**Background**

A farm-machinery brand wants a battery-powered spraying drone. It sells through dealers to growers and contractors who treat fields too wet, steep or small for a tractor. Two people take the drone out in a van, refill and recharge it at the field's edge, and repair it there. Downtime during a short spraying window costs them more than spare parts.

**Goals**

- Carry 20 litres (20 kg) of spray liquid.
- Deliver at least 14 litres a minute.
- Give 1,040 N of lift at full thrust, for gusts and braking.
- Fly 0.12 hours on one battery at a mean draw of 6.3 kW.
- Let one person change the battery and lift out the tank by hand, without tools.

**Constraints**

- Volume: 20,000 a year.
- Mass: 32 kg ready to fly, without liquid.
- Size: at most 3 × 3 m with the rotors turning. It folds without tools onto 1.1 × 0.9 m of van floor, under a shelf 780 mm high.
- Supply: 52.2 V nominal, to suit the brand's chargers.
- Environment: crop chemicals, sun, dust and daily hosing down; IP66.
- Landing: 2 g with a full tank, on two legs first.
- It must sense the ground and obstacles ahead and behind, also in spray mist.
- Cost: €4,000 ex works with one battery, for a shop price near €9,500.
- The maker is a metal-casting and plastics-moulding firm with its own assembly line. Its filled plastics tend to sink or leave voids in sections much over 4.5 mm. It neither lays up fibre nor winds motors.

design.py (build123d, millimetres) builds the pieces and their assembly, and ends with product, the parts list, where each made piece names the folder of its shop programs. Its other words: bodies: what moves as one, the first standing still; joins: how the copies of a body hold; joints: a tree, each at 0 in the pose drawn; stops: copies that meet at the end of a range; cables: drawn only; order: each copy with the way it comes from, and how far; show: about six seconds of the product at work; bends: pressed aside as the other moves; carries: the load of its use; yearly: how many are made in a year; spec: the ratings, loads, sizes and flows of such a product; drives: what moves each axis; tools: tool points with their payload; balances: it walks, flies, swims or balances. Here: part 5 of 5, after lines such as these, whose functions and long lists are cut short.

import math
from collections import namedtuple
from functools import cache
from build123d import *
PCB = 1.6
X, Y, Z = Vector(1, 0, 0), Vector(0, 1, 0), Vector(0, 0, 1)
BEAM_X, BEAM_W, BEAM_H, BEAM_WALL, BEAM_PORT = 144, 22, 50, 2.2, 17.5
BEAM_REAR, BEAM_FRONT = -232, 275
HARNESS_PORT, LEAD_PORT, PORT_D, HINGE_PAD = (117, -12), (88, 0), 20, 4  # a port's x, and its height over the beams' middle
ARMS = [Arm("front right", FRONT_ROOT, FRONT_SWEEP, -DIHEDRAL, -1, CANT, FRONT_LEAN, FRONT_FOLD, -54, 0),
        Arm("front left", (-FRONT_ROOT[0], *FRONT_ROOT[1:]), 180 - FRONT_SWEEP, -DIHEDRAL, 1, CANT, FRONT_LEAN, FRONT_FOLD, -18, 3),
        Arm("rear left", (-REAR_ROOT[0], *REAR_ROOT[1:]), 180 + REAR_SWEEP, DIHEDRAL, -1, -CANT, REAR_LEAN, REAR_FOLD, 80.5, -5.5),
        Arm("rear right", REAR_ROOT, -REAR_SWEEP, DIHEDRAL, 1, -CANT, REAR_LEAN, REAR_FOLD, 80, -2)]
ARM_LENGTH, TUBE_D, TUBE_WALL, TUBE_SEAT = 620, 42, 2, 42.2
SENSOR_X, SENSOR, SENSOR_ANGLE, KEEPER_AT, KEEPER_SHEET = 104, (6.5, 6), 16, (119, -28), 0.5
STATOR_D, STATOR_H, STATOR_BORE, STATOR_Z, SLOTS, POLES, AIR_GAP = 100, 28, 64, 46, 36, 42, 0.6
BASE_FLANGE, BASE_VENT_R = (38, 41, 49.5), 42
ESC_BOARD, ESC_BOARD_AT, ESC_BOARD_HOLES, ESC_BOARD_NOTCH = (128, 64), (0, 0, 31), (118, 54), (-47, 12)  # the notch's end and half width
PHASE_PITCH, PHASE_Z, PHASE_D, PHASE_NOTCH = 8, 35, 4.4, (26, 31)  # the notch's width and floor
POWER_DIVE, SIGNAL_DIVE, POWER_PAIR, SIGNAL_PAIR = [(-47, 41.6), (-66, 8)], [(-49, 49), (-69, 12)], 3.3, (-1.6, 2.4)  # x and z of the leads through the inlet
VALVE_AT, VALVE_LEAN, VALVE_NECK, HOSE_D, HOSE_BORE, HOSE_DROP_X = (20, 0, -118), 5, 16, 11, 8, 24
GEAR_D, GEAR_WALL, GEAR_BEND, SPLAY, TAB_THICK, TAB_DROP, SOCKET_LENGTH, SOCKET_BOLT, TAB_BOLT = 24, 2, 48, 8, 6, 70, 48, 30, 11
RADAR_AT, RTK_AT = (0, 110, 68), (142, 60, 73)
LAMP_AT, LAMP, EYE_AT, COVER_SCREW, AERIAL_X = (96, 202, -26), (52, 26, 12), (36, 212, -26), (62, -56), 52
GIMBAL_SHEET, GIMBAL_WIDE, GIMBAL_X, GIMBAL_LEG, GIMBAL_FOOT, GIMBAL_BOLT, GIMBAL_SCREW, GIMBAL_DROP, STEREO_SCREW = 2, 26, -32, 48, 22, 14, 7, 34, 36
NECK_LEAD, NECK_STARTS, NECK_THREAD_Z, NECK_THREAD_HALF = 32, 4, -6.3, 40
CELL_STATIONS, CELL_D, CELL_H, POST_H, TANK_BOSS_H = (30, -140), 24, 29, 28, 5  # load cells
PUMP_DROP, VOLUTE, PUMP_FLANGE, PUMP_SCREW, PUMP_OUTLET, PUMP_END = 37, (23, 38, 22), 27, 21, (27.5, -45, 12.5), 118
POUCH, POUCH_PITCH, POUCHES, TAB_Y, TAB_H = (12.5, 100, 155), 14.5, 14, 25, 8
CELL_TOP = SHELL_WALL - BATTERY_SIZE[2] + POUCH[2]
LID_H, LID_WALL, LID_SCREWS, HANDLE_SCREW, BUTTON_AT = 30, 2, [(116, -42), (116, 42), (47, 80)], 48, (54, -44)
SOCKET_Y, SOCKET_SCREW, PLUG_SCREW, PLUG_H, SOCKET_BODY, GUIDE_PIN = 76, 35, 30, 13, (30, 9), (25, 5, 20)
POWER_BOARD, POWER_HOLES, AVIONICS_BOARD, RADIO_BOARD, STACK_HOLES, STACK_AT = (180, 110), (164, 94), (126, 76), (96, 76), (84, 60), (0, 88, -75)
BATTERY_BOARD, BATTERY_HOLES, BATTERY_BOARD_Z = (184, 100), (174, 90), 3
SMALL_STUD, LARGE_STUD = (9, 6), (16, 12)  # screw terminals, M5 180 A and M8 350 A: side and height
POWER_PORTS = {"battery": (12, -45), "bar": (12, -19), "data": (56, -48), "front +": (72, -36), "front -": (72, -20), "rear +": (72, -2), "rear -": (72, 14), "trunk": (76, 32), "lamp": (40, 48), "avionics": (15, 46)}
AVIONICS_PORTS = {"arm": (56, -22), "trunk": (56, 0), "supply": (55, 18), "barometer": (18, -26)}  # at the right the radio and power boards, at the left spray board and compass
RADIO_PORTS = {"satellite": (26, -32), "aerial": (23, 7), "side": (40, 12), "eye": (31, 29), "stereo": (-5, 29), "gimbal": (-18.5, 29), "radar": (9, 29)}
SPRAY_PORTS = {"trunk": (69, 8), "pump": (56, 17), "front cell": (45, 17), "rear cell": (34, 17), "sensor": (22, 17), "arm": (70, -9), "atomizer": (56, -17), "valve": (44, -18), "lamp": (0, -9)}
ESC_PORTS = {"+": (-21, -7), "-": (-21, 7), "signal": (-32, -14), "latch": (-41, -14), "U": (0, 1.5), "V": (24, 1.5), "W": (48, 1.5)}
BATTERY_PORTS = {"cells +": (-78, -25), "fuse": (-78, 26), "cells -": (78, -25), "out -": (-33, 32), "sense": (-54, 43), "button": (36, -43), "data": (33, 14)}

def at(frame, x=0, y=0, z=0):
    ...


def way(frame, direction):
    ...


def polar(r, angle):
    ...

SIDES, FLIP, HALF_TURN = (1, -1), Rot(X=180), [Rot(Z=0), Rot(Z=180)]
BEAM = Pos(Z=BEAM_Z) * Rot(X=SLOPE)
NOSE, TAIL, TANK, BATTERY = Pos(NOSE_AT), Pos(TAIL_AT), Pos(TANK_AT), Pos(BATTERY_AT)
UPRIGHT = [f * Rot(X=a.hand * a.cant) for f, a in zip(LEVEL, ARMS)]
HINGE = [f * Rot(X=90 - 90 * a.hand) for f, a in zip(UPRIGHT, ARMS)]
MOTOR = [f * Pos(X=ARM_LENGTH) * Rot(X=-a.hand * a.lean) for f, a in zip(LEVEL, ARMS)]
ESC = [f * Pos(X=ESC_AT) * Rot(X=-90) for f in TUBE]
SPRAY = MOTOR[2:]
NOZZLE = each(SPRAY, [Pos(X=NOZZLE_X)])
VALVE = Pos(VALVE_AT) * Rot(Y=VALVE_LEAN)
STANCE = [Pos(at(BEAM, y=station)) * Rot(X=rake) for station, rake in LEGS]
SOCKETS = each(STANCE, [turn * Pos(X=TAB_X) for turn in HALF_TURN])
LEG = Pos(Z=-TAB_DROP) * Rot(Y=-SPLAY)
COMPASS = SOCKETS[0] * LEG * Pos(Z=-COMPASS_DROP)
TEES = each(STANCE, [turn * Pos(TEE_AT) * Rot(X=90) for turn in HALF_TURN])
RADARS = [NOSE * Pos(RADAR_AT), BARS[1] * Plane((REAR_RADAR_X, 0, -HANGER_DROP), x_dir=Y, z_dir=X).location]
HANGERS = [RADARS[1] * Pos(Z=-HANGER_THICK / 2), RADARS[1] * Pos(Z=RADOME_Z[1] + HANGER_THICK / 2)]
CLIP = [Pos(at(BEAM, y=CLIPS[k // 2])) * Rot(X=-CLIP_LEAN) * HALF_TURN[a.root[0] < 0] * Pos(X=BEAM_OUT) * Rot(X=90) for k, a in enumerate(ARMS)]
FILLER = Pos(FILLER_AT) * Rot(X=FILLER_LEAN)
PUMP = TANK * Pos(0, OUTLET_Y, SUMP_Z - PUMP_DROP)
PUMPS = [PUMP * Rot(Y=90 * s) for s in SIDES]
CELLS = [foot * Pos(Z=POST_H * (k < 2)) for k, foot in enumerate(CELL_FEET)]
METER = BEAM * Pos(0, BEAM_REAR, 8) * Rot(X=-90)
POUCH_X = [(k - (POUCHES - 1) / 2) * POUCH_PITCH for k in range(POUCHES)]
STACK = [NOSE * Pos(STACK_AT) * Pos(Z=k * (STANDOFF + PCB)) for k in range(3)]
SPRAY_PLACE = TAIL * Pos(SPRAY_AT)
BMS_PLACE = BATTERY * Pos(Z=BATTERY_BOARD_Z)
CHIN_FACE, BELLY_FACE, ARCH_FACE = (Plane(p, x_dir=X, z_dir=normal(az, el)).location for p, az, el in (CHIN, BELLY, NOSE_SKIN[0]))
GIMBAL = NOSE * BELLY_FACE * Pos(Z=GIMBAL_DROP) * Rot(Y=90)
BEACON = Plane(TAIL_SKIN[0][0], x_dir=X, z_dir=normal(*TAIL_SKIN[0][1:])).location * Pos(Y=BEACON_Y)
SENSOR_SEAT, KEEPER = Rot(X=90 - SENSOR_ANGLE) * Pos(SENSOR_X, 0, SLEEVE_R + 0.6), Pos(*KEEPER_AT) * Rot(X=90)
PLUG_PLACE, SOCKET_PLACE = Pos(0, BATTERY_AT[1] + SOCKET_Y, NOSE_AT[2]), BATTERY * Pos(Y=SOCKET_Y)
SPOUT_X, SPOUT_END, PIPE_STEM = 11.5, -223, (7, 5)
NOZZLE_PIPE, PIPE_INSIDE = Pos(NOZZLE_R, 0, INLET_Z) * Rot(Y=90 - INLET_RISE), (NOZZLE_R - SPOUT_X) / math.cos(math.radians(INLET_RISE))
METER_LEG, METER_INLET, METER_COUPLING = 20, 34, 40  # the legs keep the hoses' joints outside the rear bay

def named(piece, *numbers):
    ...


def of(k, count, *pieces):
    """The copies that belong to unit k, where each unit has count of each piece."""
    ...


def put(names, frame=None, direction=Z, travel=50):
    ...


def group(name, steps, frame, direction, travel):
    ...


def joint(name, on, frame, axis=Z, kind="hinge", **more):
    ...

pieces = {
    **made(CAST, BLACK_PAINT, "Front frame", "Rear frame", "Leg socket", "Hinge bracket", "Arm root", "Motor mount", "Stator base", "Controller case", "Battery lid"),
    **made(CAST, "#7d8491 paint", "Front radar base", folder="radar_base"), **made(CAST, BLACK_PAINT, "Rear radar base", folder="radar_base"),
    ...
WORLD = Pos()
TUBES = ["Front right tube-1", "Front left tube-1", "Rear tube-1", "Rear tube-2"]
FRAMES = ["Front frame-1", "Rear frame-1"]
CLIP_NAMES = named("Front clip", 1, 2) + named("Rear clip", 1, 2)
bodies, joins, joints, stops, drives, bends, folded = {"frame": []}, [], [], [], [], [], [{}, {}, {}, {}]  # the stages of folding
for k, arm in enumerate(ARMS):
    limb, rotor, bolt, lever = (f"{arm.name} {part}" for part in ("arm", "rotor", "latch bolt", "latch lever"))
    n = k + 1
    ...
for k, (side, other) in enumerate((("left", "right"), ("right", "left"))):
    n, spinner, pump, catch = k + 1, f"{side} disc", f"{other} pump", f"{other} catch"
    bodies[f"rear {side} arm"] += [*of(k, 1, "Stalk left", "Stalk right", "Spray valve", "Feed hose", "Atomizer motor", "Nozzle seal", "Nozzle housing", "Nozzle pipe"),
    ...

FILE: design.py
bodies.update({"camera": ["Pilot camera-1"], "cap": of(0, 1, "Filler cap", "Cap grip", "Cap gasket", "Cap vent"),
               "battery": [*of(0, 1, "Battery case", "Battery lid", "Battery gasket", "Cell holder", "Battery board", "Battery handle", "Battery button", "Button nut", "Battery socket",
                               "Main fuse", "Switch pad"), *of(0, POUCHES, "Pouch cell"), *of(0, POUCHES - 1, "Cell pad"), *of(0, 10, "Battery screw"),
                           *of(0, 2, "Handle screw", "Socket screw", "End pad", "Side pad", "Top pad", "Fuse terminal", "Fuse screw")]})
joins += [["Front radome-1", "Front radar base-1", "glue"], ["Rear radome-1", "Rear radar base-1", "glue"], ["Nose bulkhead-1", "Nose shell-1", "glue"], ["Status lamp-1", "Rear shell-1", "glue"],
          ["Cap grip-1", "Filler cap-1", "weld"], ["Cap vent-1", "Filler cap-1", "snap"], ["Cap gasket-1", "Filler cap-1", "press"], ["Neck strainer-1", "Tank-1", "rests"],
          *[[c, FRAMES[k > 1], "snap"] for k, c in enumerate([*of(0, 6, "Port grommet"), "Lamp grommet-1", *of(0, 2, "Hose grommet")])],
          *[[c, "Tank-1", "weld"] for c in [*of(0, 4, "Tank boss"), "Sump flange-1"]], *[["Sump flange-1", c, "overmould"] for c in of(0, 4, "Sump insert")],
          *[[*of(k, 1, "Tank cushion", other), kind] for k in range(4) for other, kind in (("Tank boss", "press"), ("Load cell", "snap"))],
          *[[f"{board} potting-1", f"{board} board-1", "glue"] for board in ("Power", "Avionics", "Radio", "Spray")], ["Compass-1", "Right skid-1", "glue"],
          *[[c, "Right skid-1", "tie"] for c in of(0, 2, "Compass tie")], ["Radar tie-1", "Left skid-1", "tie"],
          *[[c, "Battery case-1", "glue"] for c in of(0, POUCHES, "Pouch cell")], *[[*of(k, 1, "Cell pad", "Pouch cell"), "glue"] for k in range(POUCHES - 1)],
          *[[f"{place} pad-{k + 1}", f"Pouch cell-{(1, POUCHES)[k]}", "glue"] for place in ("End", "Side") for k in (0, 1)], *[[c, "Cell holder-1", "glue"] for c in of(0, 2, "Top pad")],
          *[[c, "Battery board-1", "solder"] for c in of(0, 2, "Fuse terminal")], ["Switch pad-1", "Battery lid-1", "glue"]]
joints += [joint("camera", "frame", GIMBAL, range=[-90, 20]), joint("cap", "frame", TANK * FILLER, kind="screw", pitch=NECK_LEAD, range=[0, 180], comes_out=True),
           joint("battery", "frame", BATTERY, kind="slide", range=[0, 190], comes_out=True, holds_by="hand", after={"right catch": 90, "left catch": 90})]  # a hand only lifts it: its weight seats it and the catches keep it
stops.append({"joint": "battery", "at": 0, "between": ["Battery case-1", "Battery guide-1"]})
drives.append({"joint": "camera", "by": ["Gimbal motor-1", "Pilot camera-1"], "rated": 0.03, "peak": 0.06, "speed": 90})


def gear_steps(k):
    steps = [put(("Right skid-1", "Left skid-1")[k])]
    for j in (k, k + 2):
        leg = SOCKETS[j] * LEG
        steps += [put(of(j, 1, "Leg socket"), leg), put(of(j, 1, "Leg bolt"), leg, X), put(of(j, 1, "Leg nut"), leg, -X)]
    return [*group(f"gear {k + 1}", steps, SOCKETS[k], X, 100), put(named("Nut plate", k + 1, k + 3), SOCKETS[k], -X),
            put(of(k, 2, "Socket bolt") + of(k + 2, 2, "Socket bolt"), SOCKETS[k], X)]


def tee_steps(k):
    return [put(of(k, 1, "Tee clamp A"), TEES[k]), put(of(k, 1, "Tee clamp B"), TEES[k], -Z), put(of(k, 2, "Tee screw") + of(k, 1, "Crossbar bolt"), TEES[k]),
            put(of(k, 2, "Tee nut") + of(k, 1, "Crossbar nut"), TEES[k], -Z)]


def radar_steps(k, end):
    f = RADARS[k]
    return group(f"radar {k + 1}", [put(f"{end} radar base-1"), put(of(k, 1, "Radar module"), f, Z, 60), put(of(k, 4, "Stub screw"), f, -Z), put(f"{end} radome-1", f, Z, 120)], f, Z, 60)


def stalk_steps(k):
    f = SPRAY[k]
    steps = [put(of(k, 1, "Stalk right")), put(of(k, 1, "Atomizer motor", "Atomizer shaft"), f, Y), put(of(k, 1, "Spray valve"), f, Y), put(of(k, 1, "Stalk left"), f, Y),
             put(of(k, 3, "Stalk screw"), f, Y), put(of(k, 1, "Nozzle seal"), f, -Z), put(of(k, 1, "Nozzle housing"), f, -Z), put(of(k, 2, "Nozzle screw"), f, -Z),
             put(of(k, 1, "Nozzle pipe"), f * NOZZLE_PIPE, Z, 25),
             *group(f"disc {k + 1}", [put(of(k, 1, "Spray disc")), put(of(k, 1, "Disc cover"), f)], f, -Z, 40), put(of(k, 1, "Disc screw"), f, -Z),
             {"put": of(k, 1, "Feed hose"), "in_place": "threaded"}, {"put": of(k, 2, "Hose clip"), "in_place": "opened"}]
    return [*group(f"atomizer {k + 1}", steps, f, -Z, 70), put(of(k, 2, "Stalk bolt"), f, Y, 90), put(of(k, 2, "Stalk nut"), f, -Y)]


def blade_steps(body, motor):
    skin, core = bodies[body]
    return group(f"{body} moulding", [put(core), put(skin, motor)], motor, Z, 30)


def arm_steps(k):
    h, u, m, e, name = HINGE[k], UPRIGHT[k], MOTOR[k], ESC[k], ARMS[k].name
    bushes, at_root, at_mount, small = of(k, 2, "Hinge bush"), of(k, 2, "Tube screw"), of(k + 4, 2, "Tube screw"), of(k, 3, "Root screw")
    bearings, washers, screws = of(k, 2, "Bearing outer", "Bearing inner"), of(k, 4, "Blade washer"), of(k, 8, "Controller screw")
    bell = [put(of(k, 1, "Rotor hub")), put(of(k, 1, "Motor shaft"), m, Z, 70), put(of(k, 1, "Bell ring"), m, -Z), put(of(k, 1, "Magnet ring"), m, -Z),
            put(of(k, 1, "Fan cover"), m), put(of(k, 3, "Fan screw"), m)]
    motor = [put(of(k, 1, "Stator base")), put(bearings[::2], m, -Z), put(of(k, 1, "Bearing spacer"), m), put(bearings[1::2], m), put(of(k, 1, "Stator", "Winding"), m),
             *group(f"{name} bell", bell, m, Z, 60), put(of(k, 1, "Retainer washer"), m, -Z), put(of(k, 1, "Retainer screw"), m, -Z)]
    propeller = [put(of(k, 1, "Lower clamp")), put(of(k, 2, "Blade sleeve"), m), put(washers[::2], m),
                 *blade_steps(f"{name} blade 1", m), *blade_steps(f"{name} blade 2", m), put(washers[1::2], m), put(of(k, 2, "Drag ring"), m), put(of(k, 1, "Upper clamp"), m),
                 put(of(k, 2, "Blade nut"), m, -Z), put(of(k, 2, "Blade bolt"), m)]
    boom = [put(TUBES[k]), put(of(k, 1, "Arm root"), h, -X, 80), put(of(k, 1, "Motor mount"), m, X, 70),
            *[step for j, s in enumerate(SIDES) for step in (put([bushes[j], at_root[j]], u, Z * s), put(at_mount[j], m, Z * s))],
            put(of(k, 1, "Latch sensor"), h * SENSOR_SEAT), put(of(k, 1, "Mouth liner"), h, -X), put(of(k, 1, "Wear plate"), h, -Y), put(small[:2], h, X),
            put(of(k, 1, "Latch keeper"), h, -Y), put(small[2], h, -Y),
            put(of(k, 1, "Controller case"), e), put(of(k, 1, "Controller saddle"), e, -Z), put(of(k, 4, "Saddle screw"), e, -Z), put(of(k, 1, "Thermal pad"), e),
            put(of(k, 1, "Controller board"), e), put(screws[:4], e), put(of(k, 1, "Inlet seal"), e), *group(f"{name} motor", motor, m, Z, 40), put(of(k, 4, "Motor screw"), m, -Z, 70),
            put(of(k, 1, "Controller gasket"), e), put(of(k, 1, "Controller cover"), e), put(screws[4:], e), *(stalk_steps(k - 2) if k > 1 else []),
            put(of(k, 1, "Guard left"), m, Y, 90), put(of(k, 1, "Guard right"), m, -Y, 90), put(of(k, 4, "Guard screw")[:2], m, Y), put(of(k, 4, "Guard screw")[2:], m, -Y)]
    latch = [put(of(k, 1, "Latch lever")), put(of(k, 1, "Latch barrel"), h), put(of(k, 1, "Latch spring"), h, Y)]
    return [put(of(k, 2, "Bracket dowel"), h, X), put(of(k, 1, "Hinge bracket"), h, X), put(of(k, 4, "Bracket screw"), h, X), put(of(k, 1, "Hinge grommet"), h, X),
            {"put": of(k, 1, "Cable tie"), "in_place": "tied"}, *group(f"{name} boom", boom, h, X, 60),
            put(of(k, 1, "Hinge pin"), u, Z, 80), put(of(k, 1, "Hinge washer"), u, -Z, 20), put(of(k, 1, "Hinge nut"), u, -Z, 20),
            {"group": f"{name} latch", "steps": latch}, put(of(k, 1, "Latch nut"), u, -Z, 30), {"put": [f"@{name} latch"], "path": [way(h, X * 1.5), way(h, Y * -40)]},
            put(of(k, 1, "Latch bolt"), h, X, 175), *group(f"{name} propeller", propeller, m, Z, 40), put(of(k, 4, "Clamp screw"), m)]


def pump_steps(k):
    f = PUMPS[k]
    runner = [put(of(k, 1, "Impeller")), put(of(k, 1, "Impeller magnet"), f), put(of(k, 1, "Impeller bush"), f, -Z)]
    wet = [put(of(k, 1, "Pump cup")), *group(f"impeller {k + 1}", runner, f, -Z, 40), put(of(k, 1, "Pump spindle"), f, -Z)]
    dry = [put(of(k, 1, "Pump housing")), put(of(k, 1, "Pump motor", "Pump rotor"), f, -Z, 90), put(of(k, 2, "Pump motor screw"), f)]
    return [put(of(k, 1, "Pump seal"), f), *group(f"pump head {k + 1}", wet, f, Z, 40), *group(f"pump drive {k + 1}", dry, f, Z, 40),
            put(of(k, 4, "Pump bolt"), f, Z, 95), *[{"put": of(k, 4, "Pump nut")[j::2], "path": [way(f, Z * -6), way(f, Y * 70 * s)]} for j, s in enumerate(SIDES)]]


def frame_steps():
    rear_radar = [put("Ring hanger-1"), *radar_steps(1, "Rear"), put(of(1, 3, "Radar screw"), RADARS[1], -Z), put("Strap hanger-1", RADARS[1]), put("Strap screw-1", RADARS[1]),
                  put("Rear crossbar-1", WORLD, X, 260), put(named("Crossbar bolt", 5, 6), HANGERS[0], -X), put(named("Crossbar nut", 5, 6), HANGERS[0], X)]
    steps = [put("Middle beam-1")]
    for k, s in enumerate(SIDES):
        steps += [put(("Right beam-1", "Left beam-1")[k], WORLD, X * s), put(of(k, 2, "Middle screw"), WORLD, X * s), *gear_steps(k),
                  put(of(k, 1, "Battery guide"), WORLD, X * -s), put(of(k, 2, "Guide screw"), WORLD, X * s)]
    steps += [put("Front frame-1", BEAM, Y), {"put": of(0, 4, "Beam screw"), "path": [way(BEAM, Y * 26), Z * 90]},
              put("Rear frame-1", BEAM, Z, 100), put(of(1, 4, "Beam screw"), BEAM, -Y, 30),
              put(named("Port grommet", 1, 2), BEAM, -Y, 7), put(named("Port grommet", 3, 4, 5, 6) + of(0, 2, "Hose grommet"), BEAM, Y, 15), put("Lamp grommet-1", BEAM),
              put("Front crossbar-1", STANCE[0], Y), *group("rear radar", rear_radar, STANCE[1], -Y, 80)]
    for k in range(4):
        steps += [*tee_steps(k), put(CLIP_NAMES[k], CLIP[k], X), put(of(k, 2, "Clip bolt"), CLIP[k], X, 40), put(of(k, 2, "Clip nut"), CLIP[k], -X), put(of(k, 1, "Clip liner"), CLIP[k], Z, 30)]
    return steps


def potted(board, direction, travel):
    return group(f"{board.lower()} module", [put(f"{board} board-1"), {"put": [f"{board} potting-1"], "in_place": "poured"}], WORLD, direction, travel)


def electric_steps():
    return [put("Battery plug-1", WORLD), put(of(0, 2, "Plug screw"), WORLD, -Z), put("Flow meter-1", METER), put(of(0, 2, "Meter screw"), METER, -Z, 90), put("Compass-1", COMPASS, -X),
            *potted("Power", Z, 90), put(of(0, 4, "Board screw", "Short standoff"), WORLD, Z, 90), put(of(0, 4, "Damper"), WORLD, Z, 70),
            *potted("Avionics", Z, 60), put(of(0, 4, "Standoff"), WORLD, Z, 60), *potted("Radio", Z, 50), put(of(1, 4, "Board screw"), WORLD),
            put(of(1, 4, "Standoff"), WORLD, -Z, 60), *potted("Spray", -Z, 50), put(of(2, 4, "Board screw"), WORLD, -Z),
            {"put": [*of(0, 2, "Compass tie"), "Radar tie-1"], "in_place": "tied"}]


def cover_steps():
    chin, belly = NOSE * CHIN_FACE, NOSE * BELLY_FACE
    nose = [put("Nose shell-1"), put("Nose bulkhead-1", ARCH_FACE, -Y, 70), *radar_steps(0, "Front"), put(of(0, 3, "Radar screw"), WORLD, -Z, 80),
            put(of(0, 2, "Satellite antenna"), WORLD), put(of(0, 2, "Antenna nut"), WORLD, -Z, 80)]
    face = [put("Front cover-1"), put(of(0, 2, "Headlamp", "Vision camera"), WORLD, Y), put(of(0, 4, "Fitting nut"), WORLD, -Y, 90), put(of(0, 2, "Radio antenna"), belly),
            put(of(2, 2, "Fitting nut"), belly, -Z, 110), put("Stereo bar-1", chin), put(of(0, 2, "Stereo screw"), chin, -Z, 110), put("Camera bracket-1", belly),
            put(of(0, 2, "Camera bolt"), belly), put(of(0, 2, "Camera nut"), belly, -Z, 110), put(["Gimbal motor-1", "Pilot camera-1"], belly), put(of(0, 2, "Gimbal screw"), GIMBAL, -Z, 12)]
    return [*group("nose", nose, WORLD, Z, 60), put(of(0, 4, "Nose screw"), WORLD, Z, 70), *group("face", face, WORLD, Y, 110), put(of(0, 2, "Cover screw"), WORLD, Y, 60),
            *group("tail", [put("Rear shell-1"), put("Status lamp-1", BEACON)], WORLD, -Y, 80), put(of(1, 2, "Cover screw"), WORLD, -Y), put(of(0, 2, "Roof screw"), BEACON)]


def tank_steps():
    """The tank drops in, and lifts out by hand with its pumps once the two couplings and the pumps' two plugs are parted."""
    cap = [put("Filler cap-1"), put("Cap grip-1", FILLER, -Z), put("Cap gasket-1", FILLER, -Z), put("Cap vent-1", FILLER, -Z)]
    flange = [put("Sump flange-1"), put(of(0, 4, "Sump insert"), WORLD, -Z)]
    tank = [put("Tank-1"), put(of(0, 4, "Tank boss"), BEAM, -Z), put(of(0, 4, "Tank cushion"), BEAM, -Z), *group("sump", flange, WORLD, -Z, 20), put(["Sump strainer-1", "Sump seal-1"], WORLD, -Z),
            *group("pumps", [put("Pump casing-1"), *pump_steps(0), *pump_steps(1)], WORLD, -Z, 40), put(of(0, 4, "Sump screw"), WORLD, -Z, 70),
            put("Neck strainer-1", FILLER, Z, 90), {"group": "filler", "steps": cap}, {**put("@filler", FILLER, Z, NECK_LEAD), "lead": NECK_LEAD, "at": (TANK * FILLER).position}]
    return [put(of(0, 2, "Tank post"), BEAM), put(of(0, 4, "Load cell"), BEAM), put(of(0, 2, "Front tank screw", "Rear tank screw"), BEAM, -Z, 100), *group("tank", tank, BEAM, Z, 400),
            {"put": of(0, 8, "Line clip"), "in_place": "opened"}]


def battery_steps():
    """The pack is wired from above, with its board in place; the lid goes on last."""
    stack = [put("Pouch cell-1"), *[put(c, WORLD, X) for k in range(1, POUCHES) for c in (f"Cell pad-{k}", f"Pouch cell-{k + 1}")],
             *[put(of(k, 1, foam), turn, side) for k, turn in enumerate(HALF_TURN) for foam, side in (("End pad", -X), ("Side pad", Y))]]
    board = [put("Battery board-1"), put(of(0, 2, "Fuse terminal"), WORLD)]
    lid = [put("Battery lid-1"), put(["Battery handle-1", "Battery button-1"], WORLD), put(of(0, 2, "Handle screw") + ["Switch pad-1", "Button nut-1"], WORLD, -Z)]
    screws = of(0, 10, "Battery screw")
    pack = [put("Battery case-1"), *group("cells", stack, WORLD, Z, 190), *group("holder", [put("Cell holder-1"), put(of(0, 2, "Top pad"), WORLD, -Z)], WORLD, Z, 30),
            *group("monitor", board, WORLD, Z, 40), put([*screws[:4], "Battery socket-1", "Main fuse-1"], WORLD), put(of(0, 2, "Socket screw"), WORLD, -Z, 20),
            put([*of(0, 2, "Fuse screw"), "Battery gasket-1"], WORLD), *group("lid", lid, WORLD, Z, 40), put(screws[4:], WORLD)]
    return [*group("pack", pack, WORLD, Z, 200), *[put(of(0, 2, p), WORLD) for p in ("Battery catch", "Catch washer", "Catch screw")]]


BEND = 3.2  # radius of a lead's bends, in diameters
SHEATH, RED, HOSE = "black rubber", "#b3261e rubber", "#c5d8f0 rubber"
# Each lead's diameter; its place in the hinge's bore, toward the fold side and up; its angle round the tube at the root. The hose lies nearest the hinge pin.
LANES = {"+": (6, (-3.6, 3.3), 170), "-": (6, (-3.6, -3.3), 224), "signal": (4, (-8.4, 0), 197), "hose": (HOSE_D, (5.2, 0), 0),
         "atomizer": (4, (-0.5, -8.4), 255), "valve": (3, (-1.5, 8.6), 145)}
ROOT_SPIRAL, TIP_SPIRAL = (350, 60, 2.5, 180), (582, 400, 1.5, 0)  # stations, turns, and the angle at the outer end


def via(frame, *points, on="frame", sx=1, sy=1):
    return [(on, at(frame, sx * x, sy * y, z)) for x, y, z in points]


def onto(board, port, rise, sx=1, on="frame"):
    """The last corner, over a board's terminal, and the terminal."""
    return via(board, (*port, PCB + rise), (*port, PCB), on=on, sx=sx)


def lead(d, finish, *stretches):
    """A lead through these corners, each rounded to the same radius."""
    stations = [station for stretch in stretches for station in stretch]
    owners, points = zip(*(station[:2] for station in stations))
    ways = [(b - a).normalized() for a, b in zip(points, points[1:])]
    through = [[owners[0], points[0], ways[0]]]
    for (body, corner, *heading), a, b in zip(stations[1:], ways, ways[1:]):
        if heading:
            through.append([body, corner, *heading])
            continue
        turn = a.get_angle(b)
        inward = (b - a * a.dot(b)).normalized() if turn > 1 else Vector()
        centre, steps = corner + (inward - a * math.tan(math.radians(turn / 2))) * BEND * d, math.ceil(turn / 35)
        for k in range(steps + 1 if turn > 1 else 1):
            c, s = polar(1, turn * k / steps)
            through.append([body, centre + (a * s - inward * c) * BEND * d, a * c + inward * s])
    return {"d": d, "finish": finish, "through": [*through, [owners[-1], points[-1], ways[-1]]]}


def spiral(k, lane, start, end, turns, phase):
    """The leads lie against the tube's wall in a loose spiral. It pays out 90 mm and more; folding takes 70, over the mouth liner's lip."""
    (d, _, angle), frame, hand = LANES[lane], UPRIGHT[k], ARMS[k].hand
    steps, r = round(6 * turns), TUBE_D / 2 - TUBE_WALL - d / 2 - 1
    step, rows = (end - start) / (steps + 2), []
    for n in range(steps + 1):
        u, v = polar(r, angle + phase + 60 * n)
        rows.append(((start + (n + 1) * step, u, v), (step, -v * math.pi / 3, u * math.pi / 3)) if 0 < n < steps else ((end if n else start, u, v), -X))
    return [(f"{ARMS[k].name} arm", at(frame, x, hand * u, v), way(frame, (a, hand * b, c)).normalized()) for (x, u, v), (a, b, c) in rows]


def down_the_arm(k, lane):
    """From the middle of the tube, through the hinge, into the bay."""
    place = LANES[lane][1]
    return spiral(k, lane, *ROOT_SPIRAL) + via(UPRIGHT[k], (-8, *place), (-46, *place), sy=ARMS[k].hand)


def under_the_beam(s, lane):
    """From the rear bay to the front one."""
    (dx, dn), x = {"+": ((3.3, -2), 136), "-": ((-3.3, -2), 152), "trunk": ((0, 4), 141.5)}[lane]
    n, (px, pn) = -BEAM_H / 2 - (8.5 if lane == "trunk" else 3.3), HARNESS_PORT
    return via(BEAM, (px + dx, BEAM_REAR - 30, pn + dn), (px + dx, BEAM_REAR + 14, pn + dn), (126, BEAM_REAR + 44, n - 2), (x, BEAM_REAR + 74, n),
               (x, BEAM_FRONT - 74, n), (126, BEAM_FRONT - 44, n - 2), (px + dx, BEAM_FRONT - 14, pn + dn), (px + dx, BEAM_FRONT + 20, pn + dn), sx=s)

def arm_cables(k):
    arm, esc, s = ARMS[k], ESC[k], 1 if ARMS[k].root[0] > 0 else -1
    limb, end, board, stud, leads = f"{arm.name} arm", arm.name.split()[0], ESC[k] * Pos(ESC_BOARD_AT), SMALL_STUD[1], []

    def dive(corners_at, y):
        return via(esc, *[(x, y, z) for x, z in corners_at], on=limb)

    for pole, finish in (("+", RED), ("-", SHEATH)):
        y = math.copysign(POWER_PAIR, ESC_PORTS[pole][1])
        port, lane = POWER_PORTS[f"{end} {pole}"], "+-"[y * arm.hand > 0]
        row = port[1] + STACK_AT[1]
        loop = via(NOSE, (122, row, -34), (118, row, 30), sx=s) + onto(STACK[0], port, 103, s)
        run = under_the_beam(s, pole) + via(NOSE, (115, row, -62), (115, row, -20), sx=s) + onto(STACK[0], port, 53, s)
        leads.append(lead(6, finish, via(board, (*ESC_PORTS[pole], PCB + stud + 1), on=limb), dive(POWER_DIVE, y), down_the_arm(k, lane), loop if k < 2 else run))
    signal = onto(board, ESC_PORTS["signal"], 17, on=limb)[::-1] + dive(SIGNAL_DIVE, SIGNAL_PAIR[0]) + down_the_arm(k, "signal")
    home = via(NOSE, (120, 40, -16), sx=s) + onto(STACK[1], AVIONICS_PORTS["arm"], 36, s) if k < 2 else onto(SPRAY_PLACE, SPRAY_PORTS["arm"], 32, s)
    sensor = via(HINGE[k] * SENSOR_SEAT, (0, 0, -SENSOR[1]), on=limb) + via(HINGE[k], (SENSOR_X, 0, 0), (ROOT_SPIRAL[0] + 15, 0, 0), on=limb)
    leads += [lead(4, SHEATH, signal, home), lead(2, SHEATH, sensor, dive(SIGNAL_DIVE[::-1], SIGNAL_PAIR[1]), onto(board, ESC_PORTS["latch"], 16, on=limb))]
    for j, phase in zip((-1, 1, 0), "UVW"):
        y = j * PHASE_PITCH
        leads.append(lead(PHASE_D, SHEATH, via(board, (*ESC_PORTS[phase], PCB + stud + 1), on=limb),
                          via(esc, (ESC_PORTS[phase][0] + 11, y, PHASE_Z + 3.5), (69, y, PHASE_Z), (88, y, PHASE_Z), on=limb),
                          via(MOTOR[k], (-48, 44 + 5 * j, 11.5), (5 * j - 3, BASE_VENT_R, 11.5), (5 * j - 3, BASE_VENT_R, STATOR_Z - 3.5), on=limb, sy=arm.hand)))
    return leads


def spray_cables(k):
    hand, limb, s = ARMS[k].hand, f"{ARMS[k].name} arm", 1 if ARMS[k].root[0] > 0 else -1
    ox, oy, oz = PUMP_OUTLET

    def in_stalk(*points):
        return via(MOTOR[k], *points, on=limb, sy=hand)

    return [lead(HOSE_D, HOSE, via(PUMP, (ox, oy + 12, oz), (ox, oy - 60, oz), sx=s), via(METER, (ox, 84, METER_INLET), (ox, METER_COUPLING + 1, METER_INLET), sx=s)),
            lead(HOSE_D, HOSE, via(MOTOR[k] * VALVE, (0, 0, 18.5), (0, 0, 44), on=limb), in_stalk((HOSE_DROP_X, 0, 0), (-30, 12.5, 0)), spiral(k, "hose", *TIP_SPIRAL), down_the_arm(k, "hose"),
                 via(METER, (ox, 0, -42), (ox, 0, METER_LEG - 1), sx=s)),
            lead(4, SHEATH, in_stalk((-28, 0, -158), (-28, 0, -146), (-18.7, 0, -130), (-18, 0, -92), (0, -4, -68), (2, -6.5, -7), (-16, -6, -7), (-33, -4, -14.5)), spiral(k, "atomizer", *TIP_SPIRAL),
                 down_the_arm(k, "atomizer"), via(TAIL, (80, -36, 35), sx=s), onto(SPRAY_PLACE, SPRAY_PORTS["atomizer"], 32, s)),
            lead(3, SHEATH, in_stalk((-11, 4, -104.5), (-14, 4, -88), (3, 2, -68), (6, -6, -4), (-18, -10, -1), (-33, -13, 9)), spiral(k, "valve", *TIP_SPIRAL),
                 down_the_arm(k, "valve"), via(TAIL, (80, -38, 31), sx=s), onto(SPRAY_PLACE, SPRAY_PORTS["valve"], 28, s))]


def side_cables(s):
    def into_tail(dx, dn, port, rise):
        x, n = LEAD_PORT[0] + dx, LEAD_PORT[1] + dn
        return via(BEAM, (x, BEAM_REAR + 14, n), (x, BEAM_REAR - 25, n), sx=s) + onto(SPRAY_PLACE, SPRAY_PORTS[port], rise, s)

    front, rear = (via(CELLS[2 * k + (s < 0)], (0, 3 - CELL_D / 2, 12), (0, -20, 12)) for k in (0, 1))
    trunk = onto(SPRAY_PLACE, SPRAY_PORTS["trunk"], 35, s)[::-1] + under_the_beam(s, "trunk")
    leads = [lead(4, SHEATH, via(PUMPS[s < 0], (0, 0, PUMP_END + 2), (0, 0, PUMP_END + 17)), via(WORLD, (132, -60, 290), (92, -173, 384), sx=s), into_tail(0, -3.8, "pump", 32)),
             lead(3, SHEATH, front, via(BEAM, (129.8, -30, 22.5), (129.8, -195, 22.5), (96, -202, 9), sx=s), into_tail(-2, 3.8, "front cell", 35)),
             lead(3, SHEATH, rear, via(BEAM, (129.8, -185, 27), (100, -198, 9), sx=s), into_tail(2, 3.8, "rear cell", 38)),
             lead(2.5, SHEATH, via(NOSE * Pos(s * RTK_AT[0], *RTK_AT[1:]), (0, 0, -13), (0, 0, -32)), onto(STACK[2], RADIO_PORTS["satellite"], 51, s)),
             lead(3, SHEATH, via(NOSE, (LAMP_AT[0], LAMP_AT[1] - 11, LAMP_AT[2]), (LAMP_AT[0], 180.5, LAMP_AT[2]), (42, 182, -44), sx=s), onto(STACK[0], POWER_PORTS["lamp"], 30, s)),
             lead(3, SHEATH, via(NOSE, (EYE_AT[0], EYE_AT[1] - 11, EYE_AT[2]), (EYE_AT[0], 150, EYE_AT[2]), (EYE_AT[0], 144, 24), sx=s), onto(STACK[2], RADIO_PORTS["eye"], 34, s)),
             lead(2, SHEATH, via(NOSE * BELLY_FACE, (AERIAL_X, 0, -10), (AERIAL_X, 0, -17.2), sx=s), via(NOSE, (34, 178, -87.5), (24, 181, -55), (24, 152, -55), (24, 146, 28), sx=s),
                  onto(STACK[2], RADIO_PORTS["aerial"], 38, s))]
    if s > 0:
        return [*leads, lead(5, SHEATH, trunk, via(NOSE, (106, 60, -66), (106, 116, -40)), onto(STACK[0], POWER_PORTS["trunk"], 36)),
                lead(3, SHEATH, via(METER, (42, 8, METER_INLET), (80, 8, METER_INLET)), into_tail(-4.5, 0, "sensor", 30))]
    beside = -(GEAR_D + 5) / 2
    return [*leads, lead(5, SHEATH, trunk, via(NOSE, (-106, 60, -52), (-100, 95, -8)), onto(STACK[1], AVIONICS_PORTS["trunk"], 36, s)),
            lead(5, SHEATH, via(RADARS[1], (0, 0, -33), (0, 0, -62)), via(SOCKETS[3] * LEG, (-34, -19, -160), (beside, -19, -132), (beside, 0, -102), (beside, 0, -62)),
                 via(TAIL, (-102, 8, -20), (-96, -12, 50)), onto(SPRAY_PLACE, SPRAY_PORTS["sensor"], 46, s))]


def middle_cables():
    drop, side, (px, pn), (x, y) = GIMBAL_X + 8, -GEAR_D / 2 - 1.5, HARNESS_PORT, AVIONICS_PORTS["supply"]
    leg = via(COMPASS, (side - 2, 0, 16), (side, 0, 30)) + via(SOCKETS[0] * LEG, (side, 0, -200), (side, -17, -165), (side, -17, -130), (side, 0, -100), (side, 0, -70), (-30, -8, -35))
    return [lead(5, SHEATH, via(RADARS[0], (0, 0, -33)), onto(STACK[2], RADIO_PORTS["radar"], 22)),
            lead(4, SHEATH, onto(STACK[0], POWER_PORTS["avionics"], 70)[::-1], via(STACK[1], (x, 48, 40)), onto(STACK[1], (x, y), 38.4)),
            lead(4, SHEATH, onto(STACK[0], POWER_PORTS["trunk"], 100, -1)[::-1], onto(STACK[2], RADIO_PORTS["side"], 36.8, -1)),
            lead(2.5, SHEATH, onto(STACK[1], AVIONICS_PORTS["trunk"], 64)[::-1], onto(STACK[2], RADIO_PORTS["side"], 32.4)),
            lead(3, SHEATH, leg, via(BEAM, (px - 4, BEAM_FRONT - 22, pn - 6.3), (px, BEAM_FRONT - 6, pn - 6.3), (px, BEAM_FRONT + 16, pn - 6.3)),
                 via(NOSE, (96, 44, -52), (-84, 44, -26), (-84, 108, -10)), onto(STACK[1], (-x, y), 32)),
            lead(4, SHEATH, via(NOSE * CHIN_FACE, (0, 0, 0), (0, 0, -16)), via(NOSE, (0, 184, -45), (0, 154, -32), (-5, 148, 26)), onto(STACK[2], RADIO_PORTS["stereo"], 36)),
            lead(3, SHEATH, via(NOSE * BELLY_FACE, (drop, 14, GIMBAL_DROP), (drop, 29, GIMBAL_DROP), (drop, 29, -12)),
                 via(NOSE, (-15, 178, -88), (-15, 182, -45), (-15, 152, -32), (-19, 146, 24)), onto(STACK[2], RADIO_PORTS["gimbal"], 34)),
            lead(3, SHEATH, via(TAIL * BEACON, (0, 0, 0)), onto(SPRAY_PLACE, SPRAY_PORTS["lamp"], 37))]


def battery_cables():
    top, stud, ports, leads = CELL_TOP + TAB_H, BATTERY_BOARD_Z + PCB + LARGE_STUD[1] + 1.5, BATTERY_PORTS, []
    drop, lug = POWER_PORTS["battery"], PCB + LARGE_STUD[1] + 1.5
    for s, finish, pole in zip(SIDES, (RED, SHEATH), "-+"):
        (x, y), (u, v), edge = ports[f"cells {pole}"], ports["sense"], BATTERY_BOARD[1] / 2 + 3
        outlet = [(*ports["fuse"], stud), (-62, 53, 19), (-45, 57, 19), (-28, 56, 5), (6, 56, 5)] if s > 0 else [(*ports["out -"], stud), (-28, 58, stud)]
        leads += [lead(9, finish, via(PLUG_PLACE, (POWER_PORTS["battery"][0], 25, 9), sx=s), via(STACK[0], (*drop, 84), (*drop, lug if s > 0 else PCB + SMALL_STUD[1]), sx=s)),
                  lead(3, finish, via(BATTERY, *outlet, (s * 12, SOCKET_Y - SOCKET_BODY[1], 14))),  # sleeved braid 3 x 16
                  lead(3, "copper", via(BATTERY, (s * POUCH_X[-1], y, top), (s * POUCH_X[-1], y, stud), (x, y, stud))),  # braid 3 x 16
                  lead(1, "#c8892c plastic", via(BATTERY, (POUCH_X[-1], TAB_Y, top), (POUCH_X[0], TAB_Y, top), (POUCH_X[0], v - 4, top), (u, v - 4, top), (u, edge, top), (u, edge, 14), sy=s),
                       via(BMS_PLACE, (u, v, 14 - BATTERY_BOARD_Z), (u, v, PCB), sy=s))]  # a flat sense lead with a fused tap to each strap of its row
    for k in range(POUCHES - 1):
        leads.append(lead(2, "copper", via(BATTERY, (POUCH_X[k] + 0.5, TAB_Y, top - 1.5), (POUCH_X[k + 1] - 0.5, TAB_Y, top - 1.5), sy=SIDES[k % 2])))  # strap 2 x 24
    return [*leads, lead(1.5, SHEATH, via(BATTERY, (*BUTTON_AT, LID_H - 12), (*BUTTON_AT, 12)), onto(BMS_PLACE, ports["button"], 9)),
            lead(3, RED, via(STACK[0], (*drop, lug), (*POWER_PORTS["bar"], lug))),  # the plus lead's sleeved flag lug, 3 x 16
            lead(2, SHEATH, onto(BMS_PLACE, ports["data"], 19)[::-1], via(BATTERY, (30, 56, 24), (0, 60, 24), (0, SOCKET_Y - 4, 18))),
            lead(3, SHEATH, via(PLUG_PLACE, (0, 25, 9)), via(NOSE, (0, 22, 9), (POWER_PORTS["data"][0], 30, -10)), onto(STACK[0], POWER_PORTS["data"], 32))]


# Rails
#   52.2 V (42 to 58.8), 120 A hovering and 350 A peak: 14 cells, a 400 A fuse, the battery board's switch of 8 + 8 transistors and its shunts, socket and plug of 400 A,
#     two 25 mm2 leads, the power board's bus bars. The button wakes the pack, and opens that switch again, which cuts every drive. Out of the aircraft the switch stays open.
#   52.2 V, 5.5 A: an 8 A fuse on the power board, right trunk, spray board. 52.2 V, 0.6 A: a 1.5 A fuse on the power board, radio board.
#   12 V, 0.25 A, for flight alone: two converters on the power board, each with its fuse and diode; avionics board and compass.
#   12 V, 1 A: its third converter; headlamps.
#   12 V, twice 1 A: two converters on the spray board; one for the rear radar, one for valves, flow meter and status lamp.
#   12 V, 0.2 A: a converter on each controller board, for its gate drivers and latch sensor.
#   12 V, 1 A and 0.35 A; 5 V, 1 A and 0.9 A: four converters on the radio board; front radar, gimbal, link module, cameras.
#   Each converter gives 1.25 A and bears 100 V, behind diodes that clamp at 97. 3.3 V: a regulator on each board but the power board.
# Drives and inputs
#   Rotor motors, at peak 88 A from the supply and 118 A in a phase: a controller board on each arm; three 6 mm2 phases and two 10 mm2 leads from the power board, with lugs on
#     180 A terminals; CAN from the avionics board in front, from the spray board at the rear. Position from the back voltage, so no encoders; no brakes.
#   Latch sensors: the controller board of their arm. Battery: CAN through socket and plug, by the power board. Compass: CAN, avionics board.
#   Pump and atomizer motors: their own controllers; from the spray board a four-core lead each, with fused supply, speed command and speed signal.
#   Valves and status lamp: its low-side switches. Load cells: its two bridge converters. Flow meter, rear radar: CAN, by the left trunk.
#   Pilot camera, vision cameras and stereo bar: USB to the radio board's link module, which sends the video to the pilot. Gimbal motor and encoder: the unit's own driver, on CAN.
#   Front radar, satellite antennas, radio antennas: radio board. Headlamps: a switch on the power board.
# Liquid: sump, pump, hose, quick coupling, flow meter, hose through the rear arm, valve, nozzle, disc.
cables = [*[c for k in range(4) for c in arm_cables(k)], *spray_cables(2), *spray_cables(3), *side_cables(1), *side_cables(-1), *middle_cables(), *battery_cables()]

# Diagonal rotors turn the same way; each impeller turns toward its outlet.
running = {**{f"{a.name} rotor": -a.hand * 1080 for a in ARMS}, "left disc": 1440, "right disc": 1440, "left pump": -1440, "right pump": 1440}

product = {
    "name": "Agricultural spraying quadcopter, 20 litres",
    "yearly": 20000,
    "pieces": pieces, "bodies": bodies, "joins": joins, "joints": joints, "stops": stops, "bends": bends, "drives": drives, "cables": cables,
    "balances": True,
    "tools": [{"on": "Tank-1", "at": [0, -80, 510], "payload_kg": 20}],
    "carries": [{"on": ["Tank-1"], "newtons": 200}],
    "order": [*frame_steps(), *electric_steps(), *[step for k in range(4) for step in arm_steps(k)], *cover_steps(), *tank_steps(), *battery_steps()],
    "show": [{"move": {**running, "camera": -60}, "seconds": 3, "steady": True},
             *[{"move": {name: angle + running.get(name, 0) for name, angle in stage.items()}, "seconds": seconds} for stage, seconds in zip(folded, (1, 0.3, 1, 1))]],
    "spec": {"size": [None, None, 780], "grams": 32000, "volts": 52.2, "watts": 6300, "run_hours": 0.12,
             "ip": 66,  # it is hosed down: the bays drain, and their boards are potted, with sealed sockets and booted lugs; controllers and battery have gaskets
             "loads": [{"on": f"Motor mount-{k + 1}", "newtons": 260, "way": way(MOTOR[k], Z), "at": MOTOR[k].position} for k in (0, 2)],  # full thrust
             "flows": [{"of": "water", "bar": 1.2, "in": at(SPRAY[0] * VALVE, z=28), "out": at(NOZZLE[0], SPOUT_X, 0, SPOUT_END + 2), "bore": 4.5}]},
}
